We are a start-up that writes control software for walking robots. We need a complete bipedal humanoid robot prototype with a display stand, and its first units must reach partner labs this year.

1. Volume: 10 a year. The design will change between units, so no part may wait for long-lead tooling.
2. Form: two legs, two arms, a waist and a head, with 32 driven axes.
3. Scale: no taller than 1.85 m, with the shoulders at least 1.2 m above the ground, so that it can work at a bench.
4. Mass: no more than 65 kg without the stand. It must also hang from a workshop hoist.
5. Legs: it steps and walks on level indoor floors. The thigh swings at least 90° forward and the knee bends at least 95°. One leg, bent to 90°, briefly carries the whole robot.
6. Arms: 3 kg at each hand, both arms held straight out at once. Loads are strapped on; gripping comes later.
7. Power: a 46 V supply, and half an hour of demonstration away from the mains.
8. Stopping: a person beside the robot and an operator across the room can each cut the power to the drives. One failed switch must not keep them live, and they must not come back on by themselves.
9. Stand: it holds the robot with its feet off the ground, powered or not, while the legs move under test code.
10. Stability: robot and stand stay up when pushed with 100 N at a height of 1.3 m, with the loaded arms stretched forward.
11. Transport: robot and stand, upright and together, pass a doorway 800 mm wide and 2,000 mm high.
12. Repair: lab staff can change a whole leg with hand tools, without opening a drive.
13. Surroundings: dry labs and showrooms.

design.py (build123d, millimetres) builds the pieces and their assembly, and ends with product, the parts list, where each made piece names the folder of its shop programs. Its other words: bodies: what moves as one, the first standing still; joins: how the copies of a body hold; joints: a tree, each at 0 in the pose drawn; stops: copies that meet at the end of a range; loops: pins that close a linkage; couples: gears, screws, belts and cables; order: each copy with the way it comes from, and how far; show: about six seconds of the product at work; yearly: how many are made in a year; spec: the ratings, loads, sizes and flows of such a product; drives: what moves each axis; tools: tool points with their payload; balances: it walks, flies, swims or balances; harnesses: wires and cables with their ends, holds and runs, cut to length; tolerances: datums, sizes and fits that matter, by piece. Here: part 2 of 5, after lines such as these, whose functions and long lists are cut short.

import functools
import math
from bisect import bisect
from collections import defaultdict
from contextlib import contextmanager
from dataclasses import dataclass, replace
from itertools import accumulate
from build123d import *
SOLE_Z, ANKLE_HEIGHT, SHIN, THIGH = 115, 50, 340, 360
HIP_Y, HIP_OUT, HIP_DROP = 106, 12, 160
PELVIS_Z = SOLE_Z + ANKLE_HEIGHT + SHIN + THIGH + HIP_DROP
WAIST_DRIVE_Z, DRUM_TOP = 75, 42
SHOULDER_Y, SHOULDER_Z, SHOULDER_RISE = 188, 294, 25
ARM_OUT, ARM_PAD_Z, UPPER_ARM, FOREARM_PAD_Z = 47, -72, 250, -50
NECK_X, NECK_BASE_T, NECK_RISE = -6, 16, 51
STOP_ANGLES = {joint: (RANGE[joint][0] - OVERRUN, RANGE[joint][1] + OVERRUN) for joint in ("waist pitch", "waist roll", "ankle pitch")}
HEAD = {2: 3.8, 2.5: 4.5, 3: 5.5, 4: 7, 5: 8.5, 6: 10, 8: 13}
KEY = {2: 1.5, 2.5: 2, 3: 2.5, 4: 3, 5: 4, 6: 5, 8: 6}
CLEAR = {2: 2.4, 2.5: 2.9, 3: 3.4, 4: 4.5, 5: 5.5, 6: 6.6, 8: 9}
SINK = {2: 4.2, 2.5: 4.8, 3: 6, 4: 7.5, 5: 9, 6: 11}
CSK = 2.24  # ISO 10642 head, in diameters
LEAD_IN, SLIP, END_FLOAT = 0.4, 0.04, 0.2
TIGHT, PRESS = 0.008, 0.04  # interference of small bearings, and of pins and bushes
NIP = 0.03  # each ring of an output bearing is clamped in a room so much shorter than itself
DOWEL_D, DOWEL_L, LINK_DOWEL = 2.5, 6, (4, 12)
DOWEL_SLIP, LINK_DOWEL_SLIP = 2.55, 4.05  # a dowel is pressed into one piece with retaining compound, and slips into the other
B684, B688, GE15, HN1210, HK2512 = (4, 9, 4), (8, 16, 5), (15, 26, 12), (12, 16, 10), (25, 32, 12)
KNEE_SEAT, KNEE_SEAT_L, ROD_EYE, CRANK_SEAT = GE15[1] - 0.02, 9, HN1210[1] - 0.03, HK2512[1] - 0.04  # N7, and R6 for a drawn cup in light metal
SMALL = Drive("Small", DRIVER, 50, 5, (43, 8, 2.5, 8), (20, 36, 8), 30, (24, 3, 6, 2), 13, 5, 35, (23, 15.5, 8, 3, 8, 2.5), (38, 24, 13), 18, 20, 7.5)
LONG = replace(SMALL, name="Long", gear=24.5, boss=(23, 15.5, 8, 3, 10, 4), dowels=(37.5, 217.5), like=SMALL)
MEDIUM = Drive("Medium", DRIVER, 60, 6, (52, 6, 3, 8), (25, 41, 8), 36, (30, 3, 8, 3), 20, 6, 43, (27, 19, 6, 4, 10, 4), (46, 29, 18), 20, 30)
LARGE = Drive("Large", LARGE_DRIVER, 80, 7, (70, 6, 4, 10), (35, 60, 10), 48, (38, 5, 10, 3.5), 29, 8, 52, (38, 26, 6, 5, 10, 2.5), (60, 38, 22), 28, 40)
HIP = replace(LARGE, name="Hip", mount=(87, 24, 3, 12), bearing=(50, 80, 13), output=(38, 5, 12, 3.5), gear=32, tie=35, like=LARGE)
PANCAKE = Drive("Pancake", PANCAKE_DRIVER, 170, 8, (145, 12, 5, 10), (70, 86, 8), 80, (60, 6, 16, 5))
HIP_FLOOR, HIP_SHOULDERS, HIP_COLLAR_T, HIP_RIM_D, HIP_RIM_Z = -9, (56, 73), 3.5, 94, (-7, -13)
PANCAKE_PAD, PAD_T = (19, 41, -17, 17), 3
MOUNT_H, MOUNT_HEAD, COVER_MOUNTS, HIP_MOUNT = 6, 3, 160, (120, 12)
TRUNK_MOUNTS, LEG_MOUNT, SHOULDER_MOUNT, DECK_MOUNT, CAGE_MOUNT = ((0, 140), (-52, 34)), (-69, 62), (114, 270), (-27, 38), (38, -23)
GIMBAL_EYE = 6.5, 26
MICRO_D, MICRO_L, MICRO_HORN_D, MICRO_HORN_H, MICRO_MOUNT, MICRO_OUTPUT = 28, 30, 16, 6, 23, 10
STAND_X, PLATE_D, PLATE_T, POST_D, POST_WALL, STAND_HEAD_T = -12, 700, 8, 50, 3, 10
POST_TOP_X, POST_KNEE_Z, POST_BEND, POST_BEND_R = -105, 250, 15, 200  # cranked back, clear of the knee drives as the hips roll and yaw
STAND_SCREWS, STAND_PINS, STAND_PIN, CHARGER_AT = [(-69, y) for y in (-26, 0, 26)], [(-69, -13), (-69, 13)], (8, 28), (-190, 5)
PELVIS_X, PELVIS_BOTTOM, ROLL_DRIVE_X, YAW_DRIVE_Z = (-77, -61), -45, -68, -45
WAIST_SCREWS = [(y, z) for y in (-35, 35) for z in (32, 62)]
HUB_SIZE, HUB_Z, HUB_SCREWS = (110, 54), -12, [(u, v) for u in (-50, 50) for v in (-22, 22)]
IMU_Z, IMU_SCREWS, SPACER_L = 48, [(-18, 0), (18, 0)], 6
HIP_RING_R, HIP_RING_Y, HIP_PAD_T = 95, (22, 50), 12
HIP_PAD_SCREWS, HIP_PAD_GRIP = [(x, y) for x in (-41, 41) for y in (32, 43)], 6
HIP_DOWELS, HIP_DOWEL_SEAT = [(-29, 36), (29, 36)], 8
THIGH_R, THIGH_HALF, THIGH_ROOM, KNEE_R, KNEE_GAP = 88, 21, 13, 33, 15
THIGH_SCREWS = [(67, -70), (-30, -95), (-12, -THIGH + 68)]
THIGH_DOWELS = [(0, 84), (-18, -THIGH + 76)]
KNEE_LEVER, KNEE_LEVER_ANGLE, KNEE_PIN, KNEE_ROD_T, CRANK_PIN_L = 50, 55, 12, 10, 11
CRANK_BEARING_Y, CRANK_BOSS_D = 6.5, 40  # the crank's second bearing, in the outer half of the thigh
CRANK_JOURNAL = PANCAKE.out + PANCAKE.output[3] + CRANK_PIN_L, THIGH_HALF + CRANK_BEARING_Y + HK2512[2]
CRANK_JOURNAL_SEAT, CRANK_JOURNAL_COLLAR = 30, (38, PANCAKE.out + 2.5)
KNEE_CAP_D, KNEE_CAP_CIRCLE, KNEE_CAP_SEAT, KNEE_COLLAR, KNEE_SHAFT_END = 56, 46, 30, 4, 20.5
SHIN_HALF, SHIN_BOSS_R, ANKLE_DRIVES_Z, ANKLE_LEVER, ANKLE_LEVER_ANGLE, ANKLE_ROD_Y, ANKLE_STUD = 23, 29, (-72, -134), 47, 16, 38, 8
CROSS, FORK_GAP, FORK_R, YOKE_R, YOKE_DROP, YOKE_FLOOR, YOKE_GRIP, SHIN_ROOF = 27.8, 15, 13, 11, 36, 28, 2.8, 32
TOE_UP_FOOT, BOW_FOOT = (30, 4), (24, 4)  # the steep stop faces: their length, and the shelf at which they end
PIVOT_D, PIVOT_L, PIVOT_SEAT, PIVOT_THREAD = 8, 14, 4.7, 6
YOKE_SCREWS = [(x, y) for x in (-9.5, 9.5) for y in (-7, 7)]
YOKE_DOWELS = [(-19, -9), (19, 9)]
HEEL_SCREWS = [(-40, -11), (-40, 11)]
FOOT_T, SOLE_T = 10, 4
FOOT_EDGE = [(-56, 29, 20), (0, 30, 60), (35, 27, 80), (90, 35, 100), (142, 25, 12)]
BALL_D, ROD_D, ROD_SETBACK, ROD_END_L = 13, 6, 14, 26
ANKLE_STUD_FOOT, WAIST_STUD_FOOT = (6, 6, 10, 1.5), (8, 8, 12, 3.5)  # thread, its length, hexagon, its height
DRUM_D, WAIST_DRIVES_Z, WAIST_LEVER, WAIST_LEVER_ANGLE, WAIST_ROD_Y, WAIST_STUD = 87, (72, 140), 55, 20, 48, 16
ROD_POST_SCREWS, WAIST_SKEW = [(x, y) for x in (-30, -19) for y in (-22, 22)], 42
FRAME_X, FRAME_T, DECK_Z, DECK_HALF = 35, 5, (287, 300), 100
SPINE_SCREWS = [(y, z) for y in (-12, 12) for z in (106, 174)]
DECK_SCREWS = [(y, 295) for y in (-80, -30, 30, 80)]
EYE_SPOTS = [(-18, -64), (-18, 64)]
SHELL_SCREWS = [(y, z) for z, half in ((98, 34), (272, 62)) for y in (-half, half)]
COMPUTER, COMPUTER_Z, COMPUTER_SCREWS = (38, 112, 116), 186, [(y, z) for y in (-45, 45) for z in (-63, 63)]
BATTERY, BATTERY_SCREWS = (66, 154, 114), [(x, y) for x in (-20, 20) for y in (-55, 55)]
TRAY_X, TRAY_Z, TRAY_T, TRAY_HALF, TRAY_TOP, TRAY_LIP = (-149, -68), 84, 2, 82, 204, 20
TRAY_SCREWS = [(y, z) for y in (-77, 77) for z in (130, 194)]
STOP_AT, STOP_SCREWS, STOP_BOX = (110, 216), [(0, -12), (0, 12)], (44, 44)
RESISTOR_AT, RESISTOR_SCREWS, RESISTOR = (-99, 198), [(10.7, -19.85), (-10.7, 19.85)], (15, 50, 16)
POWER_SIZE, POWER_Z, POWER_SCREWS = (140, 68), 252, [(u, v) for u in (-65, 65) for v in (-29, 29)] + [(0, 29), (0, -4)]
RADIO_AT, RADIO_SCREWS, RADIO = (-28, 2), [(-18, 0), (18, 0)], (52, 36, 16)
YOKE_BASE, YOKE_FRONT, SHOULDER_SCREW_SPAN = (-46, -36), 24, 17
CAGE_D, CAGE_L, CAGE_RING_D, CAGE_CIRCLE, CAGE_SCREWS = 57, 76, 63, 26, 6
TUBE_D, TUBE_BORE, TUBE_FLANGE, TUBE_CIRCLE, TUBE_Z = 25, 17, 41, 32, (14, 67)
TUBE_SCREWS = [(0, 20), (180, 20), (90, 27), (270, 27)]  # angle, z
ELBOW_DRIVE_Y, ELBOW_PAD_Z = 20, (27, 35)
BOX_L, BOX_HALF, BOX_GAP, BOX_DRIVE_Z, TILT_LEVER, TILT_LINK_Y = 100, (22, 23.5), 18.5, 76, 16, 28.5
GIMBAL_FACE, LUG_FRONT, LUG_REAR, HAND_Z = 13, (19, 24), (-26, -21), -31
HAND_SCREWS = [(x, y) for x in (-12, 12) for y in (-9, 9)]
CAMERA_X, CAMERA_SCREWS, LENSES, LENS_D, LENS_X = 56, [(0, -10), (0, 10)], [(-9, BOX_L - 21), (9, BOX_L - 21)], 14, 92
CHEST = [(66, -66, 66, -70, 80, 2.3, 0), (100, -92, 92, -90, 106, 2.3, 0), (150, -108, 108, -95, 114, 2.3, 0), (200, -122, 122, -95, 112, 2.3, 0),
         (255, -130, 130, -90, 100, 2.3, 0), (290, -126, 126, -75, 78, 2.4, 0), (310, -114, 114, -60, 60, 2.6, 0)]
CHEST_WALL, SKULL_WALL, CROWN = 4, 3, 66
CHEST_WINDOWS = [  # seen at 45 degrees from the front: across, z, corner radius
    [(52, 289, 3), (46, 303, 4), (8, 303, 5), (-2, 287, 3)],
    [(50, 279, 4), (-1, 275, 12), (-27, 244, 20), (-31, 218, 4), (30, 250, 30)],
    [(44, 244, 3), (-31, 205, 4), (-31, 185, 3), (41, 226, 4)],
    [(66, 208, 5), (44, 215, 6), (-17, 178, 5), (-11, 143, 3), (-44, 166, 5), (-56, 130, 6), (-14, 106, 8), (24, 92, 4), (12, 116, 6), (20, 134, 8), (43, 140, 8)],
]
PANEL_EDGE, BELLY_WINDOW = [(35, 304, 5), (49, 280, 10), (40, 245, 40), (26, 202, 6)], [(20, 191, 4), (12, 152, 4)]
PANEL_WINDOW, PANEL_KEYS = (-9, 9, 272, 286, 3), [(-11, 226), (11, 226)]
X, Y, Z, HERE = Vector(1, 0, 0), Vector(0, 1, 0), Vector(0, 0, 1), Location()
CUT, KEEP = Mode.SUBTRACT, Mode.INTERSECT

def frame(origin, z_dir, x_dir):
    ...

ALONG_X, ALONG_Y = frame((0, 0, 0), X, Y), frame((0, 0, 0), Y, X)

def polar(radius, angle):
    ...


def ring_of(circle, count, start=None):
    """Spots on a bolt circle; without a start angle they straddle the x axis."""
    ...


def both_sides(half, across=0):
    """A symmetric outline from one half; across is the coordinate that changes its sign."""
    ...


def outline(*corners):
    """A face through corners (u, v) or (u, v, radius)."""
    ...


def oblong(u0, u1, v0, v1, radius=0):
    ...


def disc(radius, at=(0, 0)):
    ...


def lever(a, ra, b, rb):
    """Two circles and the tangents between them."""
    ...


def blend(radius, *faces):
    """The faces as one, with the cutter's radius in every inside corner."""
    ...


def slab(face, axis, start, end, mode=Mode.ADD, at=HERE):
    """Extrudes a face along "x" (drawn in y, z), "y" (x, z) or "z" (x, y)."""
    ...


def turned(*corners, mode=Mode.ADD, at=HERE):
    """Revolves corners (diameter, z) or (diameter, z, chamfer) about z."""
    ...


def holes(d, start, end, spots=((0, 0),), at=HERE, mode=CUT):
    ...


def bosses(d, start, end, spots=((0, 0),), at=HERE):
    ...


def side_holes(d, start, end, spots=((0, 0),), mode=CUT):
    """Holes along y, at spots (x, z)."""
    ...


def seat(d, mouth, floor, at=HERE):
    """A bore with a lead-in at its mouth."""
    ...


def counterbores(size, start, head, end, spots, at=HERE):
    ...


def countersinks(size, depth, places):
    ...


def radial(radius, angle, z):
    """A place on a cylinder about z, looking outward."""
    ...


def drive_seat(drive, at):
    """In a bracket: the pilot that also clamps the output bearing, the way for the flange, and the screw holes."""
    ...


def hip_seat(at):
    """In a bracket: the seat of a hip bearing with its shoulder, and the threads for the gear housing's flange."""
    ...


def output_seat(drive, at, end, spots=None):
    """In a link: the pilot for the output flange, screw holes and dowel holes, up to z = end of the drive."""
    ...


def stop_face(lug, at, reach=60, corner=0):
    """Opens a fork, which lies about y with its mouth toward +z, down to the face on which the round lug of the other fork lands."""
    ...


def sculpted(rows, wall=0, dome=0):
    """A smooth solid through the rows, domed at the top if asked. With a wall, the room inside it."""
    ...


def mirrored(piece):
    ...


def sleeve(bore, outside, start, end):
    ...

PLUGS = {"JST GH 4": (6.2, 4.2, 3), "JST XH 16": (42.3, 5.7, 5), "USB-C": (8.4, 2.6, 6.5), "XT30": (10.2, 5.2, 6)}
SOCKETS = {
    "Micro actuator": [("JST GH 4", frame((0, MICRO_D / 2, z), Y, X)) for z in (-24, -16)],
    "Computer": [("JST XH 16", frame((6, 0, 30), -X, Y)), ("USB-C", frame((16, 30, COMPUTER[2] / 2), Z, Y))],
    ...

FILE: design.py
def sockets(piece):
    for plug, mouth in SOCKETS[piece]:
        wide, high, deep = (size + 0.2 for size in PLUGS[plug])
        slab(oblong(-wide / 2, wide / 2, -high / 2, high / 2), "z", -deep, 0.5, CUT, mouth)


def hexagon(across):
    return outline(*ring_of(across / math.cos(math.radians(30)), 6, 0))


def cap_screw(size, length):
    with BuildPart() as part:
        turned((0, size), (HEAD[size], size), (HEAD[size], 0), (size, 0), (size, -length), (0, -length))
        slab(hexagon(KEY[size]), "z", size / 2, size, CUT)
    return part.part


def sunk_screw(size, length):
    with BuildPart() as part:
        turned((0, 0), (CSK * size, 0), (size, (1 - CSK) * size / 2), (size, -length), (0, -length))
        slab(hexagon(size * 2 / 3), "z", -size / 2, 0, CUT)
    return part.part


def shoulder_screw(d, length, size, thread, head):
    """The shoulder stands on z = 0 and the thread points down."""
    with BuildPart() as part:
        turned((0, length + head), (1.6 * d, length + head, 0.3), (1.6 * d, length), (d - SLIP, length), (d - SLIP, 0), (size, 0), (size, -thread), (0, -thread))
        slab(hexagon(d / 2), "z", length + head / 3, length + head, CUT)
    return part.part


def dowel(d, length):
    with BuildPart() as part:
        turned((0, 0), (d, 0, d / 10), (d, length, d / 10), (0, length))
    return part.part


def inner_ring(bore, outside, width, share=0.32):
    return sleeve(bore, bore + share * (outside - bore), 0, width)


def outer_ring(bore, outside, width, share=0.32):
    return sleeve(bore + share * (outside - bore) + 0.4, outside, 0, width)


def gap_pad(*edges):
    """Leads a driver's heat into the housing; drawn as squeezed."""
    with BuildPart() as part:
        slab(oblong(*edges), "z", 0, -PAD_T)
    return part.part


def make_lock_nut():
    with BuildPart() as part:
        slab(hexagon(10), "z", 0, 3)
        holes(ROD_D, 0, 3)
    return part.part


def make_flanged_bush():
    with BuildPart() as part:
        turned((PIVOT_D, -1), (15, -1), (15, 0), (10 + PRESS, 0), (10 + PRESS, 8, 0.3), (PIVOT_D, 8))
    return part.part


def ball_stud(reach, size, thread, across, collar):
    """The ball is at the origin; the collar bears at z = -reach."""
    with BuildPart() as part:
        Sphere(BALL_D / 2)
        turned((0, 0), (5.4, 0), (5.4, -6), (5.4 + (reach - collar - 6) / 2.5, collar - reach), (9, collar - reach), (9, -reach), (size, -reach), (size, -reach - thread), (0, -reach - thread))
        slab(hexagon(across), "z", -reach, collar - reach)
    return part.part


def make_rod_end():
    """The eye lies about y and the shank points to -z."""
    with BuildPart() as part:
        slab(disc(9), "y", -2.5, 2.5)
        turned((0, -8), (5, -8), (9, -12), (9, -ROD_END_L), (ROD_D, -ROD_END_L), (ROD_D, 1 - ROD_SETBACK), (0, 1 - ROD_SETBACK))
        Sphere(BALL_D / 2 + 0.05, mode=CUT)
    return part.part


def make_micro_actuator():
    """Its face is z = 0; the boss at the rear takes an idler pivot."""
    with BuildPart() as part:
        turned((0, -5), (10.1, -5), (10.1, 0), (MICRO_D, 0), (MICRO_D, -MICRO_L, 1), (10, -MICRO_L), (10, -MICRO_L - 3.8), (0, -MICRO_L - 3.8))
        holes(2, 0, -5, ring_of(MICRO_MOUNT, 4))
        holes(4, -MICRO_L - 3.8, -MICRO_L + 2)
        sockets("Micro actuator")
    return part.part


def make_micro_horn():
    with BuildPart() as part:
        turned((0, -4.9), (10, -4.9), (10, 0.1), (MICRO_HORN_D, 0.1), (MICRO_HORN_D, MICRO_HORN_H), (0, MICRO_HORN_H))
        holes(2.5, MICRO_HORN_H, 0.6, ring_of(MICRO_OUTPUT, 4))
    return part.part


def make_tie_mount():
    """The cable lies along x."""
    with BuildPart() as part:
        slab(oblong(-4.5, 4.5, -6, 6, 1), "z", 0, MOUNT_H)
        slab(oblong(-2, 2, 3.4, 4.9), "y", -6, 6, CUT)
        holes(7.4, MOUNT_HEAD, MOUNT_H)
        countersinks(3, MOUNT_HEAD, [Pos(0, 0, MOUNT_HEAD)])
    return part.part


def make_lifting_eye():
    with BuildPart() as part:
        turned((0, 6), (16, 6), (20, 0), (8, 0), (8, -13), (0, -13))
        with Locations(Pos(0, 0, 18) * Rot(90, 0, 0)):
            Torus(14, 4)
    return part.part


def make_battery():
    deep, wide, high = BATTERY
    with BuildPart() as part:
        slab(oblong(-deep / 2, deep / 2, -wide / 2, wide / 2, 10), "z", 0, high)
        chamfer(part.edges().group_by(Axis.Z)[0] + part.edges().group_by(Axis.Z)[-1], 2)
        holes(4, 0, 8, BATTERY_SCREWS)
        sockets("Battery")
    return part.part


def make_computer():
    """It stands on two rails on x = 0."""
    deep, wide, high = COMPUTER
    with BuildPart() as part:
        slab(oblong(-wide / 2, wide / 2, -high / 2, high / 2, 10), "x", 6, 6 + deep)
        for y, z in COMPUTER_SCREWS[1::2]:
            slab(oblong(y - 5, y + 5, -z - 5, z + 5, 2), "x", 0, 6)
        holes(CLEAR[3], 0, 6, COMPUTER_SCREWS, ALONG_X)
        sockets("Computer")
        for y in range(-40, 41, 10):
            slab(oblong(y - 2, y + 2, -45, 45), "x", deep + 3, deep + 6, CUT)
    return part.part


def make_inertial_sensor():
    with BuildPart() as part:
        slab(oblong(-23, 23, -15, 15, 3), "z", 0, 3)
        slab(oblong(-13, 13, -15, 15, 2), "z", 3, 16)
        holes(CLEAR[3], 0, 3, IMU_SCREWS)
        sockets("Inertial sensor")
    return part.part


def make_depth_camera():
    """It hangs under z = 0 and looks along x; its two M12 lenses end flush with the face."""
    front, lenses = LENS_X - CAMERA_X, [(y, z - BOX_L) for y, z in LENSES]
    with BuildPart() as part:
        slab(oblong(-21, 21, -42, 0, 5), "x", -8, 15)
        holes(3, 0, -6, CAMERA_SCREWS)
        bosses(LENS_D, 15, front, lenses, ALONG_X)
        holes(10, front - 0.5, front, lenses, ALONG_X)
        sockets("Depth camera")
    return part.part


def make_stop_box():
    half, high = STOP_BOX[0] / 2, STOP_BOX[1]
    with BuildPart() as part:
        slab(oblong(-half, half, -half, half, 5), "z", 0, high)
        holes(4, 0, 8, STOP_SCREWS)
        holes(16, high - 10, high)
    return part.part


def make_stop_button():
    with BuildPart() as part:
        turned((0, -10), (16, -10), (16, 6), (34, 6, 1), (34, 18, 4), (0, 18), at=Pos(0, 0, STOP_BOX[1]))
    return part.part


def make_radio_stop():
    # Drawn without the operator's hand unit
    long, wide, high = RADIO
    with BuildPart() as part:
        slab(oblong(-long / 2, long / 2, -wide / 2, wide / 2, 4), "z", 0, high)
        chamfer(part.edges().group_by(Axis.Z)[-1], 1)
        holes(3, 0, 6, RADIO_SCREWS)
    return part.part


def make_brake_resistor():
    wide, long, high = RESISTOR
    with BuildPart() as part:
        slab(outline(*both_sides([(wide / 2, 0), (wide / 2, high, 4)])), "y", -long / 2, long / 2)
        for x, y in RESISTOR_SCREWS:
            slab(oblong(0, x + math.copysign(4, x), y - 5, y + 5), "z", 0, 2.5)
        holes(CLEAR[3], 0, 2.5, RESISTOR_SCREWS)
    return part.part


def make_charger():
    # A sealed class II unit, drawn without its mains cord
    with BuildPart() as part:
        slab(oblong(-45, 45, -27, 27, 8), "z", 0, 30)
        fillet(part.edges().group_by(Axis.Z)[-1], 4)
    return part.part


# ---------------------------------------------------------------- Stand and pelvis

POST_L = PELVIS_Z + PELVIS_BOTTOM - STAND_HEAD_T
POST_PATH = [(0, 0), (0, POST_KNEE_Z), (POST_TOP_X - STAND_X, POST_KNEE_Z + (STAND_X - POST_TOP_X) / math.tan(math.radians(POST_BEND))), (POST_TOP_X - STAND_X, POST_L)]
ROLL_SEAT = frame((ROLL_DRIVE_X, 0, 0), X, Z)
YAW_SEAT = frame((0, 0, YAW_DRIVE_Z), -Z, X)
WAIST_SEAT = Pos(0, 0, WAIST_DRIVE_Z)
HUB_SEAT = frame((PELVIS_X[0], 0, HUB_Z), -X, -Y)
IMU_SEAT = frame((PELVIS_X[0], 0, IMU_Z), -X, -Y)


def make_stand_plate():
    return sleeve(POST_D + 0.4, PLATE_D, 0, PLATE_T)


def make_stand_post():
    with BuildPart() as part:
        with BuildLine(Plane.XZ):
            FilletPolyline(*POST_PATH, radius=POST_BEND_R)
        with BuildSketch():
            Circle(POST_D / 2)
            Circle(POST_D / 2 - POST_WALL, mode=CUT)
        sweep()
    return part.part


def make_stand_head():
    # The plate between post and pelvis
    with BuildPart() as part:
        slab(outline(*both_sides([(POST_TOP_X - 31, 30, 28), (PELVIS_X[1] + 8, 38, 5)], 1)), "z", 0, STAND_HEAD_T)
        holes(STAND_PIN[0] - PRESS, 0, STAND_HEAD_T, STAND_PINS)
        holes(CLEAR[8], 0, STAND_HEAD_T, STAND_SCREWS)
    return part.part


def make_pelvis_plate():
    rear, front = PELVIS_X
    with BuildPart() as part:
        beam = outline(*both_sides([(HIP_Y, PELVIS_BOTTOM), (HIP_Y, 45), (62, 45, 12), (46, WAIST_DRIVE_Z, 6)]))
        slab(blend(12, beam, *(disc(HIP_RIM_D / 2 + 3, (y, 0)) for y in (-HIP_Y, HIP_Y))), "x", rear, front)
        for side in (1, -1):
            at = Pos(0, side * HIP_Y, 0) * ROLL_SEAT
            seat(HIP_RIM_D + 0.5, rear - ROLL_DRIVE_X, HIP_RIM_Z[0], at)
            hip_seat(at)
        slab(oblong(-46, 46, -22, 12, 9), "x", rear, front, CUT)
        holes(CLEAR[6], rear, front, WAIST_SCREWS, ALONG_X)
        holes(3, 0, -9, HUB_SCREWS, HUB_SEAT)
        holes(3, 0, -9, IMU_SCREWS, IMU_SEAT)
        holes(8, PELVIS_BOTTOM, -22, STAND_SCREWS)
        holes(STAND_PIN[0] + 0.1, PELVIS_BOTTOM, -22, STAND_PINS)
        holes(3, PELVIS_BOTTOM, PELVIS_BOTTOM + 6, both_sides([LEG_MOUNT], 1))
        holes(3, rear, rear + 6, TRUNK_MOUNTS[1:], ALONG_X)
    return part.part


def make_waist_bracket():
    with BuildPart() as part:
        slab(outline(*both_sides([(PELVIS_X[1], 44), (43.5, 44, 43.5)], 1)), "z", WAIST_DRIVE_Z, WAIST_DRIVE_Z + LARGE.plate)
        slab(oblong(PELVIS_X[1], -26, -44, 44), "z", 24, WAIST_DRIVE_Z)
        holes(LARGE.d + 1, 24, WAIST_DRIVE_Z)
        drive_seat(LARGE, WAIST_SEAT)
        holes(6, PELVIS_X[1], PELVIS_X[1] + 18, WAIST_SCREWS, ALONG_X)
    return part.part


# ---------------------------------------------------------------- Leg (the left one; +y is outward)

HIP_SEAT = frame((0, HIP_RING_Y[0] + PANCAKE.plate, 0), -Y, X)
KNEE_DRIVE_SEAT = frame((0, -THIGH_HALF, 0), Y, X)
KNEE_LEVER_AT = polar(KNEE_LEVER, KNEE_LEVER_ANGLE)
ANKLE_LEVER_AT = polar(ANKLE_LEVER, 180 - ANKLE_LEVER_ANGLE)
WAIST_LEVER_AT = polar(WAIST_LEVER, 180 - WAIST_LEVER_ANGLE)
SHIN_MOUNT = radial(SHIN_BOSS_R, 180, ANKLE_DRIVES_Z[0])


@functools.cache
def make_left_hip_bracket():
    """From the roll drive's output to the yaw drive's face."""
    rear, bottom, collar = ROLL_DRIVE_X + HIP.link, YAW_DRIVE_Z - HIP.plate, YAW_DRIVE_Z - HIP_RIM_Z[0]
    inner, outer, radius = -HIP_OUT - 30, -HIP_OUT + 30, HIP_RIM_D / 2
    with BuildPart() as part:
        slab(blend(11, disc(radius), oblong(rear, 0, inner, outer)), "z", bottom, collar)
        slab(outline((inner, bottom), (outer, bottom), (outer, 30, 29), (inner, 30, 29)), "x", rear, rear + 12)
        hip_seat(YAW_SEAT)
        output_seat(HIP, Pos(0, -HIP_OUT, 0) * ROLL_SEAT, HIP.link + 12)
        for angle in range(-90, 91, 30):
            holes(3.5, 0.5, -3, at=radial(radius, angle, collar - 3.5))
            holes(3.2, 0.5, -3, at=radial(radius, angle, bottom + 3.5))
    return part.part


def make_right_hip_bracket():
    return mirrored(make_left_hip_bracket())


def make_hip_pad():
    with BuildPart() as part:
        slab(outline(*both_sides([(36, -40, 35), (47, 22, 20), (47, HIP_RING_Y[1], 4)])), "z", HIP_RING_R, HIP_RING_R + HIP_PAD_T)
        output_seat(HIP, Pos(0, 0, HIP_DROP) * YAW_SEAT, HIP.link + HIP_PAD_T)
        counterbores(5, HIP_RING_R, HIP_RING_R + HIP_PAD_GRIP, HIP_RING_R + HIP_PAD_T, HIP_PAD_SCREWS)
        holes(LINK_DOWEL_SLIP, HIP_RING_R, HIP_RING_R + HIP_PAD_T, HIP_DOWELS)
    return part.part


def make_hip_ring():
    with BuildPart() as part:
        slab(blend(20, disc(HIP_RING_R - 2), outline((-47, HIP_RING_R), (47, HIP_RING_R), (62, 50), (-62, 50))), "y", *HIP_RING_Y)
        seat(PANCAKE.d + 0.5, HIP_RING_Y[0] + PANCAKE.plate - HIP_RING_Y[1], 0, HIP_SEAT)
        drive_seat(PANCAKE, HIP_SEAT)
        holes(22, 0, PANCAKE.plate, ring_of(116, 12, 0), HIP_SEAT)
        holes(3.5, PANCAKE.plate, PANCAKE.plate - 4, ring_of(2 * HIP_RING_R - 14, 12), HIP_SEAT)
        holes(5, HIP_RING_R, HIP_RING_R - 14, HIP_PAD_SCREWS)
        holes(LINK_DOWEL[0], HIP_RING_R, HIP_RING_R - 20, HIP_DOWELS)
    return part.part


def thigh_half(side):
    """The outer half (side 1) has a front and a rear beam, the inner one the front beam only. The knee rod runs between them."""
    face, knee = side * THIGH_HALF, (0, -THIGH)
    front = [(78, -30), (61, -170, 300), (46, -THIGH + 48, 10), (30, -THIGH - 4)]
    rear = [(-30, -THIGH), (-27, -THIGH + 84, 6)] + ([(-38, -130, 100)] if side > 0 else [(12, -THIGH + 92, 12), (28, -116, 14), (-42, -106, 8)]) + [(-52, -50)]
    with BuildPart() as part:
        slab(blend(14, disc(THIGH_R), disc(KNEE_R, knee), outline(*front, *rear)), "y", 0, face)
        if side > 0:
            slab(outline((-20, -110, 12), (28, -116, 14), (12, -THIGH + 90, 9), (-12, -THIGH + 86, 9)), "y", 0, face, CUT)
        side_holes(2 * THIGH_R - 16, 0, side * THIGH_ROOM)
        side_holes(126, 0, side * KNEE_GAP, [knee])
        slab(oblong(16, 58, -THIGH, -30), "y", 0, side * (KNEE_ROD_T / 2 + 1), CUT)
        seat(KNEE_CAP_SEAT, face, 0, Pos(0, 0, -THIGH) * ALONG_Y)
        side_holes(3, 0, face, [(x, z - THIGH) for x, z in ring_of(KNEE_CAP_CIRCLE, 8)])
        side_holes(DOWEL_D if side > 0 else DOWEL_SLIP, 0, side * 5, THIGH_DOWELS)
        if side > 0:
            output_seat(PANCAKE, HIP_SEAT, PANCAKE.link + THIGH_HALF - THIGH_ROOM)
            side_holes(CRANK_BOSS_D, CRANK_BEARING_Y, THIGH_ROOM, mode=Mode.ADD)
            seat(CRANK_SEAT, CRANK_BEARING_Y, face, ALONG_Y)
            side_holes(4, 0, face, THIGH_SCREWS)
        else:
            drive_seat(PANCAKE, KNEE_DRIVE_SEAT)
            side_holes(CLEAR[4], 0, face, THIGH_SCREWS)
            side_holes(SINK[4], face + 5, face, THIGH_SCREWS)
            side_holes(3.5, 0, face, [(50 - k, -112 - 11 * k) for k in range(6)])
            holes(5, 38, 50, [(face / 2 - 3, 62 - THIGH)], ALONG_X)
    return part.part


@functools.cache
def make_left_outer_thigh():
    return thigh_half(1)


@functools.cache
def make_left_inner_thigh():
    return thigh_half(-1)


def make_right_outer_thigh():
    return mirrored(make_left_outer_thigh())


def make_right_inner_thigh():
    return mirrored(make_left_inner_thigh())


def make_knee_crank():
    """Its pin is hardened and ground as a needle race."""
    top, (collar, step) = PANCAKE.out + PANCAKE.output[3], CRANK_JOURNAL_COLLAR
    with BuildPart() as part:
        slab(lever((0, 0), 43, (KNEE_LEVER, 0), 12), "z", PANCAKE.link, top)
        output_seat(PANCAKE, HERE, top)
        bosses(KNEE_PIN, top, top + CRANK_PIN_L, [(KNEE_LEVER, 0)])
        holes(5, top + CRANK_PIN_L, top + 0.5, [(KNEE_LEVER, 0)])
        holes(collar + 0.5, PANCAKE.out, step - NIP)
        holes(CRANK_JOURNAL_SEAT, PANCAKE.out, top)
    return part.part


def make_crank_journal():
    """Reaches past the knee rod into the outer half of the thigh, so that the rod pulls between two bearings. The crank clamps its collar on the carrier."""
    (collar, step), (shoulder, end), root = CRANK_JOURNAL_COLLAR, CRANK_JOURNAL, CRANK_JOURNAL_SEAT + PRESS
    with BuildPart() as part:
        turned((16, PANCAKE.out), (collar, PANCAKE.out, 0.3), (collar, step), (root, step), (root, shoulder, LEAD_IN), (HK2512[0], shoulder), (HK2512[0], end, LEAD_IN), (16, end))
    return part.part


def make_knee_rod():
    with BuildPart() as part:
        slab(blend(20, disc(11.5), disc(11.5, (THIGH, 0)), oblong(0, THIGH, -7.5, 7.5)), "z", -KNEE_ROD_T / 2, KNEE_ROD_T / 2)
        for x in (0, THIGH):
            seat(ROD_EYE, KNEE_ROD_T / 2, -KNEE_ROD_T / 2, Pos(x, 0, 0))  # needle bearing HN1210
    return part.part


def make_knee_shaft():
    """The caps clamp both inner rings against its collar."""
    with BuildPart() as part:
        turned(*both_sides([(6, KNEE_SHAFT_END), (GE15[0], KNEE_SHAFT_END, 0.5), (GE15[0], KNEE_COLLAR), (18, KNEE_COLLAR)], 1))
    return part.part


def make_knee_cap():
    """Centres the knee shaft in the thigh and bears on the bearing's inner ring; z is the distance from the leg's middle."""
    pilot, top, face, floor = KNEE_CAP_SEAT - SLIP, THIGH_HALF + 3, KNEE_COLLAR + GE15[2], KNEE_SHAFT_END + 0.5
    with BuildPart() as part:
        turned((CLEAR[6], floor), (GE15[0], floor), (GE15[0], face), (pilot, face, LEAD_IN), (pilot, THIGH_HALF), (KNEE_CAP_D, THIGH_HALF),
               (KNEE_CAP_D, top, 0.5), (36, top), (36, top + 1.5, 0.5), (CLEAR[6], top + 1.5))
        countersinks(3, 3, [Pos(u, v, top) for u, v in ring_of(KNEE_CAP_CIRCLE, 8)])
        countersinks(6, 6, [Pos(0, 0, top + 1.5)])
        holes(3.2, top + 1.5, top - 2, ring_of(24, 8, 0))
    return part.part


def crank_seats(drive, levels):
    """Two drives across a limb, one above the other; the first drives toward +y."""
    return [frame((0, side * (SHIN_HALF - drive.plate), z), Y * side, X) for side, z in zip((1, -1), levels)]


@functools.cache
def make_left_shin():
    """A ridge in the ankle's fork stops the foot both ways."""
    toe_up, toe_down = STOP_ANGLES["ankle pitch"]
    upper, lower = ANKLE_DRIVES_Z
    tongue, ankle = KNEE_GAP - 0.5, (0, -SHIN)
    beam = outline((38, 42), (33, -100, 200), (17, -SHIN + 40, 100), (12, -SHIN), (-12, -SHIN), (-15, -SHIN + 40, 100), (-22, lower), (-22, upper), (-18, 0), (19, 42))
    waist = [(SHIN_HALF, 60), (SHIN_HALF, lower - 32, 60), (17, -SHIN + 75, 60), (SHIN_HALF, -SHIN + 36, 30), (SHIN_HALF, -SHIN - 20)]
    with BuildPart() as part:
        slab(blend(7, beam, disc(27), disc(11.5, KNEE_LEVER_AT), disc(SHIN_BOSS_R, (0, upper)), disc(SHIN_BOSS_R, (0, lower)), disc(FORK_R, ankle)), "y", -SHIN_HALF, SHIN_HALF)
        slab(outline(*both_sides(waist)), "x", -50, 50, KEEP)
        for side in (1, -1):
            slab(outline((-50, 60), (-50, -38), (18, -38, 25), (50, -6), (50, 60)), "y", side * tongue, side * SHIN_HALF, CUT)
            seat(KNEE_SEAT, side * tongue, side * (tongue - KNEE_SEAT_L), ALONG_Y)
        side_holes(GE15[1] - 3, -tongue, tongue)
        side_holes(KNEE_PIN - PRESS, -tongue, tongue, [KNEE_LEVER_AT])
        slab(oblong(-5.8, 5.8, 8, 70, 4.5), "x", -50, 50, CUT)
        for at in crank_seats(SMALL, ANKLE_DRIVES_Z):
            seat(SMALL.d + 0.6, SMALL.plate - 2 * SHIN_HALF, 0, at)
            drive_seat(SMALL, at)
        slab(outline((-13, lower - 32, 6.5), (22, lower - 32, 6.5), (12, -SHIN + 44, 6.5), (-9, -SHIN + 44, 6.5)), "y", -SHIN_HALF, SHIN_HALF, CUT)
        slab(oblong(-FORK_GAP, FORK_GAP, -SHIN - 30, SHIN_ROOF - SHIN, 6.5), "x", TOE_UP_FOOT[1], 50, CUT)
        stop_face(YOKE_R, Pos(0, 0, -SHIN) * Rot(0, toe_up, 0) * OVER, TOE_UP_FOOT[0], 6.5)
        slab(oblong(-FORK_GAP, FORK_GAP, -40, YOKE_R, 6.5), "x", -50, 50, CUT, Pos(0, 0, -SHIN) * Rot(0, toe_down, 0))
        holes(4, 30, 40, [(0, -26), (0, -36)], ALONG_X)
        holes(3, 0, -7, at=SHIN_MOUNT)
        side_holes(10, -SHIN_HALF, SHIN_HALF, [ankle])
    return part.part


def make_right_shin():
    return mirrored(make_left_shin())


def rod_crank(drive, length, face, stud):
    """On a drive's output; the ball stud bears on it at z = face."""
    top = drive.out + drive.output[3] + 3.5
    with BuildPart() as part:
        slab(lever((0, 0), drive.flange / 2 + 8, (length, 0), stud + 1), "z", drive.link, face)
        bosses(drive.flange + 10, drive.link, top)
        output_seat(drive, HERE, top)
        holes(stud, drive.link, face, [(length, 0)])
    return part.part


def make_ankle_crank():
    return rod_crank(SMALL, ANKLE_LEVER, ANKLE_ROD_Y - ANKLE_STUD - SHIN_HALF + SMALL.plate, ANKLE_STUD_FOOT[0])


def make_waist_crank():
    return rod_crank(MEDIUM, WAIST_LEVER, WAIST_ROD_Y - WAIST_STUD - SHIN_HALF + MEDIUM.plate, WAIST_STUD_FOOT[0])


def push_rod(centres):
    """M6 at both ends, for ball centres so far apart."""
    with BuildPart() as part:
        turned((0, ROD_SETBACK), (ROD_D, ROD_SETBACK, 0.5), (ROD_D, centres - ROD_SETBACK, 0.5), (0, centres - ROD_SETBACK))
    return part.part


def make_long_ankle_rod():
    return push_rod(SHIN + ANKLE_DRIVES_Z[0])


def make_short_ankle_rod():
    return push_rod(SHIN + ANKLE_DRIVES_Z[1])


def make_short_waist_rod():
    return push_rod(WAIST_DRIVES_Z[0])


def make_long_waist_rod():
    return push_rod(WAIST_DRIVES_Z[1])


def make_joint_cross():
    """The pivots' shoulders stand in bored seats, which take their shear and bending."""
    half = CROSS / 2
    with BuildPart() as part:
        slab(oblong(-half, half, -half, half, 7.5), "z", -7, 7)
        for at in (ALONG_X, ALONG_Y):
            holes(6, -half, half, at=at)
            for side in (1, -1):
                seat(PIVOT_D, side * half, side * (half - PIVOT_SEAT), at)
    return part.part


def yoke_block():
    """Two round lugs about the x axis, still in one, on a base that is screwed down."""
    slab(lever((0, 0), YOKE_R, (0, -YOKE_DROP), 13.5), "x", -SHIN_HALF, SHIN_HALF)
    split(bisect_by=Plane.XY.offset(-YOKE_DROP), keep=Keep.TOP)
    holes(10, -SHIN_HALF, SHIN_HALF, at=ALONG_X)
    counterbores(5, -YOKE_DROP, YOKE_GRIP - YOKE_DROP, -FORK_R, YOKE_SCREWS)
    holes(LINK_DOWEL_SLIP, -YOKE_DROP, 7 - YOKE_DROP, YOKE_DOWELS)


def make_cross_yoke():
    with BuildPart() as part:
        yoke_block()
        slab(oblong(-FORK_GAP, FORK_GAP, -20, 20), "z", -YOKE_FLOOR, 20, CUT)
    return part.part


def make_waist_yoke():
    """A ridge between the lugs stops the spine's bow and its lean to the rear; -y is forward."""
    back, bow = STOP_ANGLES["waist pitch"]
    reach, shelf = BOW_FOOT
    with BuildPart() as part:
        yoke_block()
        slab(oblong(-FORK_GAP, FORK_GAP, -30, shelf, 4.5), "z", -YOKE_FLOOR, 20, CUT)
        stop_face(FORK_R, Rot(0, 0, -90) * Rot(0, bow, 0), reach, 4.5)
        stop_face(FORK_R, Rot(0, 0, -90) * Rot(0, back, 0))
        for side in (1, -1):
            holes(2.5, side * SHIN_HALF, side * (SHIN_HALF - 2), ring_of(16.5, 4, 0), ALONG_X)
    return part.part

def make_heel_post():
    """A post with a cross bar, tapped at each end for a ball stud, and screwed on from below."""
    stud, half = ANKLE_LEVER_AT, ANKLE_ROD_Y - ANKLE_STUD
    (x, z), foot, knee = stud, HEEL_SCREWS[0][0], 16 - YOKE_DROP
    with BuildPart() as part:
        slab(blend(7, disc(5.5, stud), outline((foot - 6, -YOKE_DROP), (foot + 6, -YOKE_DROP), (foot + 6, knee, 8), (x + 4, z), (x - 4, z), (foot - 6, knee, 8))), "y", -half, half)
        slab(oblong(-10, 10, knee + 2, z - 10, 4.5), "x", -70, 0, CUT)
        for side in (1, -1):
            slab(oblong(side * 18, side * 50, -60, z - 6, 6.5), "x", -70, 0, CUT)
            side_holes(6, side * half, side * (half - 10), [stud])
        holes(5, -YOKE_DROP, 12 - YOKE_DROP, HEEL_SCREWS)
    return part.part


def stud_seat(ball, skew):
    """At a ball, with z along its stud: outward, and by skew to the rear."""
    back, out = polar(1, 90 + skew)
    return frame(ball, (back, math.copysign(out, ball[1]), 0), Z)


def make_waist_rod_post():
    """Two horns on a bridge. Their studs stand aslant, so that the rod ends follow both the bow and the lean."""
    (x, z), base = WAIST_LEVER_AT, -YOKE_DROP
    seats, top = [stud_seat((x, side * WAIST_ROD_Y, z), WAIST_SKEW) for side in (1, -1)], z + 7
    face = [tuple((seats[0] * Pos(0, across, -WAIST_STUD)).position)[:2] for across in (-7, 7)]
    with BuildPart() as part:
        slab(outline(*both_sides([(-38, 20, 6.5), *face, (-14, 28), (-14, 16), (-24, 16, 6.5)], 1)), "z", base, top)
        slab(outline((-35, base), (-10, base), (-10, base + 8), (-30, top), (-50, top), (-50, z - 7), (-35, -14, 7)), "y", -50, 50, KEEP)
        slab(outline(*both_sides([(28, base), (28, -16, 7), (44, z - 7), (44, top), (24, top), (24, 6, 7), (16, -6), (16, -18, 6.5)])), "x", -50, 0, KEEP)
        for at in seats:
            holes(WAIST_STUD_FOOT[0], -WAIST_STUD, -WAIST_STUD - WAIST_STUD_FOOT[1] - 4, at=at)
        holes(5, base, base + 12, ROD_POST_SCREWS)
    return part.part


def make_foot():
    with BuildPart() as part:
        slab(outline(*both_sides(FOOT_EDGE, 1)), "z", -FOOT_T, 0)
        for side in (1, -1):
            slab(outline((32, side * 9, 3.5), (132, side * 9, 3.5), (132, side * 20, 3.5), (90, side * 28, 80), (32, side * 20, 3.5)), "z", -6, 0, CUT)
        slab(oblong(32, 132, -5.5, 5.5, 3.5), "z", -6, 0, CUT)
        holes(5, -FOOT_T, 0, YOKE_SCREWS)
        holes(LINK_DOWEL[0], -FOOT_T, 0, YOKE_DOWELS)
        counterbores(5, 0, -4.5, -FOOT_T, HEEL_SCREWS)
    return part.part


def make_sole():
    with BuildPart() as part:
        slab(outline(*both_sides(FOOT_EDGE, 1)), "z", 0, SOLE_T)
        holes(SINK[5], 0, SOLE_T, HEEL_SCREWS)
    return part.part


# ---------------------------------------------------------------- Waist and chest

PITCH_DRIVE_Y = YOKE_BASE[0] - MEDIUM.link
PITCH_SEAT = frame((0, PITCH_DRIVE_Y, 0), Y, X)
POWER_SEAT = frame((-FRAME_X - FRAME_T, 0, POWER_Z), -X, -Y)


def on_shoulder(out, up):
    """(y, z) in the chest of a spot so far along and across the left shoulder's pitch axis."""
    (a, b), (c, d) = polar(out, SHOULDER_RISE), polar(up, SHOULDER_RISE + 90)
    return SHOULDER_Y + a + c, SHOULDER_Z + b + d


SHOULDER_SCREWS = both_sides([on_shoulder(PITCH_DRIVE_Y, up) for up in (-SHOULDER_SCREW_SPAN, SHOULDER_SCREW_SPAN)])
SHOULDER_EDGE = [(*on_shoulder(PITCH_DRIVE_Y + 6, -24), 3), (*on_shoulder(PITCH_DRIVE_Y + 6, 24), 3), (DECK_HALF + 12, DECK_Z[1] - 15, 12), (DECK_HALF - 8, DECK_Z[1], 8)]


def make_waist_drum():
    with BuildPart() as part:
        turned((0, LARGE.link), (DRUM_D, LARGE.link, 0.5), (DRUM_D, DRUM_TOP, 2), (0, DRUM_TOP))
        output_seat(LARGE, HERE, DRUM_TOP)
        holes(5, DRUM_TOP, DRUM_TOP - 13, YOKE_SCREWS, Rot(0, 0, 90))
        holes(LINK_DOWEL[0], DRUM_TOP, DRUM_TOP - 8, YOKE_DOWELS, Rot(0, 0, 90))
        counterbores(5, DRUM_TOP, DRUM_TOP - 8, LARGE.link, ROD_POST_SCREWS)
        for angle in (0, 90, 270):
            for across in (-24, -8, 8, 24):
                slab(oblong(across - 4, across + 4, 18, 37, 3.9), "x", 35 if abs(across) < 10 else 30, DRUM_D, CUT, Rot(0, 0, angle))
        for angle in range(-130, 131, 20):
            holes(3.5, 0.5, -5, at=radial(DRUM_D / 2, angle, 13))
    return part.part


def make_spine():
    """A ridge in its fork stops the lean to either side."""
    top = WAIST_DRIVES_Z[1] + 42
    with BuildPart() as part:
        slab(outline(*both_sides([(SHIN_HALF, -20), (SHIN_HALF, 38, 12), (FRAME_X, 58, 12), (FRAME_X, top, 3)])), "y", -SHIN_HALF, SHIN_HALF)
        slab(outline(*both_sides([(FORK_R, -FORK_R, 12.9), (FORK_R, 26, 9), (SHIN_HALF, 37, 4), (SHIN_HALF, top)])), "x", -FRAME_X, FRAME_X, KEEP)
        for lean in STOP_ANGLES["waist roll"]:
            stop_face(YOKE_R, Rot(180 + lean, 0, 0) * Rot(0, 0, 90))
        holes(10, -SHIN_HALF, SHIN_HALF, at=ALONG_X)
        for at in crank_seats(MEDIUM, WAIST_DRIVES_Z):
            seat(MEDIUM.d + 0.6, MEDIUM.plate - 2 * SHIN_HALF, 0, at)
            drive_seat(MEDIUM, at)
        for side in (1, -1):
            holes(5, side * FRAME_X, side * (FRAME_X - 12), SPINE_SCREWS, ALONG_X)
    return part.part


def chest_plate_holes():
    holes(CLEAR[5], 0, FRAME_T, SPINE_SCREWS)
    countersinks(4, FRAME_T, [Pos(y, z, FRAME_T) for y, z in SHOULDER_SCREWS + DECK_SCREWS])


def make_chest_front_plate():
    """Drawn flat: x is across the chest and y up."""
    with BuildPart() as part:
        slab(outline(*both_sides([(38, 48, 5), (44, 84, 20), (76, 116, 20), (106, 232, 12), *SHOULDER_EDGE])), "z", 0, FRAME_T)
        for side in (1, -1):
            slab(outline((side * 54, 120, 5), (side * 67, 124, 5), (side * 97, 234, 12), (side * 112, 262, 8), (side * 96, 280, 8), (side * 74, 280, 6), (side * 54, 240, 12)), "z", 0, FRAME_T, CUT)
            slab(outline((side * 5, 88, 3.5), (side * 33, 88, 3.5), (side * 19, 50, 3.5)), "z", 0, FRAME_T, CUT)
        slab(oblong(-34, 34, 190, 280, 10), "z", 0, FRAME_T, CUT)
        chest_plate_holes()
        holes(3, 0, FRAME_T, SHELL_SCREWS + [(y, z + COMPUTER_Z) for y, z in COMPUTER_SCREWS])
    return part.part


def make_chest_rear_plate():
    # The two slots let the waist cranks swing
    with BuildPart() as part:
        slab(outline(*both_sides([(21, 96, 5), (21, 196, 9), (58, 196, 9), (62, 120, 6), (84, 120, 6), (120, 194, 20), (126, 234, 12), *SHOULDER_EDGE])), "z", 0, FRAME_T)
        for side in (1, -1):
            slab(oblong(side * 8, side * 58, 214, 282, 8), "z", 0, FRAME_T, CUT)
            slab(oblong(side * 72, side * 100, 228, 274, 8), "z", 0, FRAME_T, CUT)
        chest_plate_holes()
        holes(CLEAR[4], 0, FRAME_T, STOP_SCREWS, Pos(*STOP_AT, 0))
        holes(3, 0, FRAME_T, [(u, v + POWER_Z) for u, v in POWER_SCREWS] + both_sides([SHOULDER_MOUNT]) + [TRUNK_MOUNTS[0]])
        holes(4, 0, FRAME_T, TRAY_SCREWS)
        holes(3, 0, FRAME_T, RESISTOR_SCREWS, Pos(*RESISTOR_AT, 0))
    return part.part


def make_chest_deck():
    with BuildPart() as part:
        slab(oblong(-FRAME_X, FRAME_X, -DECK_HALF + 10, DECK_HALF - 10, 3), "z", *DECK_Z)
        counterbores(4, DECK_Z[1], DECK_Z[1] - 8, DECK_Z[0], ring_of(CAGE_CIRCLE, 4), Pos(NECK_X, 0, 0))
        holes(8, *DECK_Z, EYE_SPOTS)  # lifting eyes DIN 580 M8
        holes(3, *DECK_Z, [(DECK_MOUNT[0], side * DECK_MOUNT[1]) for side in (1, -1)])
        for side in (1, -1):
            holes(4, side * FRAME_X, side * (FRAME_X - 11), DECK_SCREWS, ALONG_X)
    return part.part


def make_shoulder_plate():
    """About its drive; the chest plates are screwed to its two flats."""
    with BuildPart() as part:
        slab(disc(42), "z", -MEDIUM.plate, MEDIUM.plate)
        slab(oblong(-FRAME_X, FRAME_X, -50, 50), "z", -MEDIUM.plate, MEDIUM.plate, KEEP)
        seat(MEDIUM.d + 0.6, -MEDIUM.plate, 0)
        drive_seat(MEDIUM, Rot(0, 0, 90))
        for side in (1, -1):
            holes(4, side * FRAME_X, side * (FRAME_X - 11), [(-SHOULDER_SCREW_SPAN, 0), (SHOULDER_SCREW_SPAN, 0)], ALONG_X)
    return part.part


def make_battery_tray():
    (rear, front), top, lip, floor = TRAY_X, TRAY_TOP, TRAY_Z + TRAY_LIP, TRAY_Z + TRAY_T
    with BuildPart() as part:
        slab(outline((front, top), (front, TRAY_Z, 2 * TRAY_T), (rear, TRAY_Z, 2 * TRAY_T), (rear, lip), (rear + TRAY_T, lip), (rear + TRAY_T, floor, TRAY_T),
                     (front - TRAY_T, floor, TRAY_T), (front - TRAY_T, top)), "y", -TRAY_HALF, TRAY_HALF)
        holes(CLEAR[4], front, front - TRAY_T, TRAY_SCREWS, ALONG_X)
        holes(CLEAR[4], TRAY_Z, floor, BATTERY_SCREWS, Pos((rear + front) / 2, 0, 0))
    return part.part


def make_neck_base():
    with BuildPart() as part:
        slab(oblong(-26, 48, -28, 28, 5), "z", 0, NECK_BASE_T)
        bosses(16, NECK_BASE_T, NECK_BASE_T + 16, [(38, -18)])
        holes(CLEAR[4], 0, NECK_BASE_T, ring_of(CAGE_CIRCLE, 4))
    return part.part


def clipped_posts(rows, wall, d, start, end, spots, dome=0):
    """Posts along x that end inside the wall of a sculpted shell."""
    with BuildPart() as part:
        bosses(d, start, end, spots, ALONG_X)
        add(sculpted(rows, wall / 2, dome), mode=KEEP)
    return part.part


def make_chest_shell():
    plate = FRAME_X + FRAME_T
    posts = clipped_posts(CHEST, CHEST_WALL, 10, plate, 130, SHELL_SCREWS)
    with BuildPart() as part:
        add(sculpted(CHEST))
        add(sculpted(CHEST, CHEST_WALL), mode=CUT)
        slab(outline((-120, 50), (24, 50), (24, 124, 30), (6, 220), (22, 320), (-120, 320)), "y", -150, 150, CUT)
        for side in (1, -1):
            holes(98, -95, 0, at=frame((0, side * SHOULDER_Y, SHOULDER_Z), (0, *polar(1, 90 - side * (90 - SHOULDER_RISE))), X))
            for window in CHEST_WINDOWS:
                slab(outline(*[(side * u, z, r) for u, z, r in window]), "x", 40, 160, CUT, Rot(0, 0, side * 45))
        for window in (PANEL_EDGE, BELLY_WINDOW):
            slab(outline(*both_sides(window)), "x", 30, 130, CUT)
        add(posts)
        holes(CLEAR[3], plate, plate + 3, SHELL_SCREWS, ALONG_X)
        holes(6.5, plate + 3, 130, SHELL_SCREWS, ALONG_X)
    return part.part


def make_chest_panel():
    """With a sunk field near the top, and two round ones below."""
    with BuildPart() as fields:
        slab(oblong(*PANEL_WINDOW), "x", 60, 130)
        bosses(9, 60, 130, PANEL_KEYS, ALONG_X)
        add(sculpted(CHEST, 1), mode=CUT)
    with BuildPart() as part:
        slab(outline(*both_sides([(y - 0.25, z, r) for y, z, r in PANEL_EDGE])), "x", 30, 130)
        add(sculpted(CHEST), mode=KEEP)
        add(sculpted(CHEST, CHEST_WALL), mode=CUT)
        add(fields.part, mode=CUT)
    return part.part


# ---------------------------------------------------------------- Arm (the left one), neck and head

SHOULDER_ROLL_SEAT = frame((YOKE_FRONT, 0, 0), X, Y)
ELBOW_SEAT = frame((0, ELBOW_DRIVE_Y, 0), Y, Z)
BOX_SEAT = frame((0, 0, BOX_L + SMALL.link), -Z, Y)
BOX_SCREWS = [spot for spot in ring_of(SMALL.output[0], 6) if abs(spot[0]) > 1]
TILT_SEAT = frame((0, BOX_GAP, BOX_DRIVE_Z), Y, X)
GIMBAL_SEAT = frame((GIMBAL_FACE, 0, 0), X, Y)
CAGE_SPOTS = [radial(CAGE_RING_D / 2, k * 360 / CAGE_SCREWS, -5) for k in range(CAGE_SCREWS)]
CAGE_MOUNTS = [radial((CAGE_D - SLIP) / 2, middle + side * CAGE_MOUNT[0], CAGE_MOUNT[1]) for middle in (0, 180) for side in (1, -1)]


def make_shoulder_yoke():
    """On the pitch drive's output; the roll drive is screwed to its front ring and lies in its rear ring."""
    rear, front = YOKE_FRONT + MEDIUM.back + 2, YOKE_FRONT + MEDIUM.plate
    with BuildPart() as part:
        for radius, start, end in ((33, YOKE_FRONT, front), (35, rear, rear + 10)):
            slab(blend(9, disc(radius), oblong(YOKE_BASE[0], 0, -24, 24)), "x", start, end)
        slab(oblong(*YOKE_BASE, -24, 24), "x", rear, front)
        seat(MEDIUM.d + 0.1, rear, rear + 10, ALONG_X)
        drive_seat(MEDIUM, SHOULDER_ROLL_SEAT)
        output_seat(MEDIUM, PITCH_SEAT, YOKE_BASE[1] - PITCH_DRIVE_Y)
    return part.part


@functools.cache
def make_left_shoulder_link():
    rear, front, top = YOKE_FRONT + MEDIUM.link, YOKE_FRONT + MEDIUM.link + 10, ARM_PAD_Z + 10
    inner, outer = ARM_OUT - 20, ARM_OUT + 20
    with BuildPart() as part:
        slab(blend(12, disc(29), outline((0, -22), (inner, -52, 12), (inner, ARM_PAD_Z), (outer, ARM_PAD_Z), (outer, -54, 12), (18, 12))), "x", -20, front)
        slab(outline((rear, 30), (front, 30), (front, -38, 14), (20, ARM_PAD_Z), (-20, ARM_PAD_Z), (-20, top), (15, top, 9), (rear, -36, 9)), "y", -30, outer, KEEP)
        slab(outline((front, -30), (0, -30), (0, inner), (-20, inner, 16), (-20, outer, 16), (front, outer)), "z", ARM_PAD_Z, 30, KEEP)
        output_seat(MEDIUM, SHOULDER_ROLL_SEAT, front - YOKE_FRONT)
        holes(21, rear, front, at=ALONG_X)
        holes(3, front - 3, front, ring_of(44, 12), ALONG_X)
        counterbores(4, ARM_PAD_Z, ARM_PAD_Z + 5.5, top + 4, ring_of(CAGE_CIRCLE, 4), Pos(0, ARM_OUT, 0))
    return part.part


def make_right_shoulder_link():
    return mirrored(make_left_shoulder_link())


def make_drive_cage():
    """A windowed cup round a small drive, whose face is z = 0."""
    with BuildPart() as part:
        turned((SMALL.d + 1, 0, LEAD_IN), (CAGE_D - SLIP, 0, LEAD_IN), (CAGE_D - SLIP, 10 - CAGE_L), (44, -CAGE_L), (0, -CAGE_L), (0, 7 - CAGE_L), (44, 7 - CAGE_L), (SMALL.d + 1, 11 - CAGE_L))
        for axis, half in (("x", 8), ("y", 14)):
            slab(oblong(-half, half, -64, -22, 3.5), axis, -CAGE_D, CAGE_D, CUT)
            for side in (1, -1):
                slab(oblong(-8, 8, -73, -67.4, 2.7), axis, side * 19, side * CAGE_D, CUT)
        for at in CAGE_SPOTS + CAGE_MOUNTS:
            holes(3, 0, -7, at=at)
        holes(4, -CAGE_L, 7 - CAGE_L, ring_of(CAGE_CIRCLE, 4))
    return part.part


def make_cage_ring():
    with BuildPart() as part:
        turned((0, SMALL.plate), (CAGE_RING_D, SMALL.plate, 1), (CAGE_RING_D, -10, 0.5), (CAGE_D, -10, LEAD_IN), (CAGE_D, 0), (0, 0))
        drive_seat(LONG, Rot(0, 0, 90))
        countersinks(3, 4, CAGE_SPOTS)
    return part.part


def make_arm_hub():
    with BuildPart() as part:
        turned((0, SMALL.link), (34, SMALL.link), (34, TUBE_Z[0], 0.5), (TUBE_BORE - SLIP, TUBE_Z[0]), (TUBE_BORE - SLIP, 32, 0.5), (0, 32))
        output_seat(SMALL, HERE, TUBE_Z[0])
        for angle, z in TUBE_SCREWS[::2]:
            holes(4, -TUBE_BORE, TUBE_BORE, at=radial(0, angle, z))
    return part.part


def make_arm_tube():
    top, end = TUBE_Z
    with BuildPart() as part:
        turned((TUBE_BORE, top, LEAD_IN), (TUBE_D, top, 0.5), (TUBE_D, end - 12), (TUBE_FLANGE, end - 12, 1), (TUBE_FLANGE, end, 0.5), (TUBE_BORE, end))
        countersinks(4, 6, [radial(TUBE_D / 2, angle, z) for angle, z in TUBE_SCREWS])
        counterbores(3, end, end - 6, end - 12, ring_of(TUBE_CIRCLE, 4))
        for axis in "xy":
            slab(oblong(-3, 3, 35, 52, 2.9), axis, -TUBE_D, TUBE_D, CUT)
        for angle in (0, 90):
            holes(4.2, -TUBE_FLANGE, TUBE_FLANGE, at=radial(0, angle, end - 6))
    return part.part


def make_elbow_bracket():
    face = ELBOW_DRIVE_Y + SMALL.plate
    with BuildPart() as part:
        slab(blend(7, disc(26), oblong(-20, 20, 0, ELBOW_PAD_Z[1])), "y", ELBOW_DRIVE_Y, face)
        slab(outline((-20, face), (-20, -20, 19), (20, -20, 19), (20, face)), "z", *ELBOW_PAD_Z)
        drive_seat(LONG, ELBOW_SEAT * Rot(0, 0, 90))
        holes(3, *ELBOW_PAD_Z, ring_of(TUBE_CIRCLE, 4))
    return part.part


def make_elbow_yoke():
    inner, outer, top = ELBOW_DRIVE_Y + SMALL.link, ELBOW_DRIVE_Y + SMALL.link + 8, FOREARM_PAD_Z + 8
    with BuildPart() as part:
        slab(blend(12, disc(25), oblong(-17, 17, FOREARM_PAD_Z, 0)), "y", inner, outer)
        slab(outline((-17, outer), (-17, -18, 12), (17, -18, 12), (17, outer)), "z", FOREARM_PAD_Z, top)
        chamfer(part.edges().filter_by(Axis.X).sort_by_distance((0, outer, FOREARM_PAD_Z))[0], 8)
        output_seat(SMALL, ELBOW_SEAT, outer - ELBOW_DRIVE_Y)
        side_holes(14, inner, outer)
        counterbores(4, FOREARM_PAD_Z, FOREARM_PAD_Z + 3.5, top, ring_of(CAGE_CIRCLE, 4))
    return part.part


def micro_seat(at):
    holes(MICRO_HORN_D + 1, 0, 5, at=at)
    counterbores(2, 0, 2.5, 5, ring_of(MICRO_MOUNT, 4), at)


def make_box_frame():
    """Frame of a forearm or of the head. The gimbal lies between its two tabs, at the origin."""
    deep, wide = BOX_HALF
    with BuildPart() as part:
        slab(outline(*both_sides([(8, -8, 7.9), (8, 22, 7), (deep, 30, 4), (deep, BOX_L, 2)])), "y", -wide, wide)
        slab(oblong(-BOX_GAP, BOX_GAP, -20, 52, 6.5), "x", -deep, deep, CUT)
        slab(oblong(-7.5, 7.5, 7, 38, 4), "y", -wide, -wide - 1.5)
        slab(oblong(-16, 16, 40, BOX_L - 5, 6.5), "y", -wide, BOX_GAP, CUT)
        slab(oblong(-11, 11, 62, 86, 4.5), "x", -deep, deep, CUT)
        micro_seat(TILT_SEAT)
        side_holes(7, -wide, wide)
        seat(SMALL.flange, SMALL.link, SMALL.out, BOX_SEAT)
        holes(CLEAR[3], SMALL.out, SMALL.link + 5, BOX_SCREWS, BOX_SEAT)
        holes(DOWEL_SLIP, SMALL.out, SMALL.link + 5, [(SMALL.output[0] / 2, 0)], BOX_SEAT)
    return part.part


def make_gimbal():
    half, (x, z) = BOX_GAP - 0.2, GIMBAL_EYE
    with BuildPart() as part:
        slab(oblong(-half, half, -16, 16, 11), "x", -20, GIMBAL_FACE + 5)
        side_holes(7, half, TILT_LINK_Y, [(-TILT_LEVER, 0)], Mode.ADD)
        seat(MICRO_D + 0.1, -20, GIMBAL_FACE, ALONG_X)
        micro_seat(GIMBAL_SEAT)
        slab(oblong(-16, 2, -5.5, 5.5, 3.5), "z", 10, 16, CUT)
        slab(oblong(x - 4, x + 4, -1.5, 1.5, 1), "z", 16, z + 4)  # an eye for a cable tie
        side_holes(3.5, -2, 2, [GIMBAL_EYE])
        side_holes(4, -half, half)
        side_holes(3, TILT_LINK_Y, TILT_LINK_Y - 8, [(-TILT_LEVER, 0)])
    return part.part


def make_tilt_crank():
    # With the tilt link on the far side of the frame
    top = TILT_LINK_Y - BOX_GAP
    with BuildPart() as part:
        slab(lever((0, 0), 9, (-TILT_LEVER, 0), 4.5), "z", MICRO_HORN_H, top)
        holes(CLEAR[2.5], MICRO_HORN_H, top, ring_of(MICRO_OUTPUT, 4))
        holes(3, MICRO_HORN_H, top, [(-TILT_LEVER, 0)])
    return part.part


def make_tilt_link():
    with BuildPart() as part:
        slab(lever((0, 0), 4.5, (BOX_DRIVE_Z, 0), 4.5), "z", 0, 3)
        holes(4, 0, 3, [(0, 0), (BOX_DRIVE_Z, 0)])
    return part.part


def gimbal_lugs(base, half):
    """Two lugs that rise from z = base: the front one on the actuator's horn, the rear one on its idler pivot."""
    for lug in (LUG_FRONT, LUG_REAR):
        slab(outline(*both_sides([(half, base), (half, base + 8), (11, 12, 10)])), "x", *lug)
    holes(CLEAR[2.5], *LUG_FRONT, ring_of(MICRO_OUTPUT, 4), ALONG_X)
    holes(7, *LUG_REAR, at=ALONG_X)


def make_hand_yoke():
    with BuildPart() as part:
        slab(oblong(-33, 33, -15, 15, 6), "z", HAND_Z, HAND_Z + 5)
        gimbal_lugs(HAND_Z + 5, 13)
        countersinks(3, 5, [Pos(x, y, HAND_Z + 5) for x, y in HAND_SCREWS])
    return part.part


def make_neck_yoke():
    with BuildPart() as part:
        slab(oblong(LUG_REAR[0], LUG_FRONT[1], -17, 17), "z", 8 - NECK_RISE, 17 - NECK_RISE)
        bosses(33, -NECK_RISE, 8 - NECK_RISE)
        gimbal_lugs(17 - NECK_RISE, 17)
        output_seat(SMALL, Pos(0, 0, -NECK_RISE - SMALL.link), SMALL.link + 17)
    return part.part
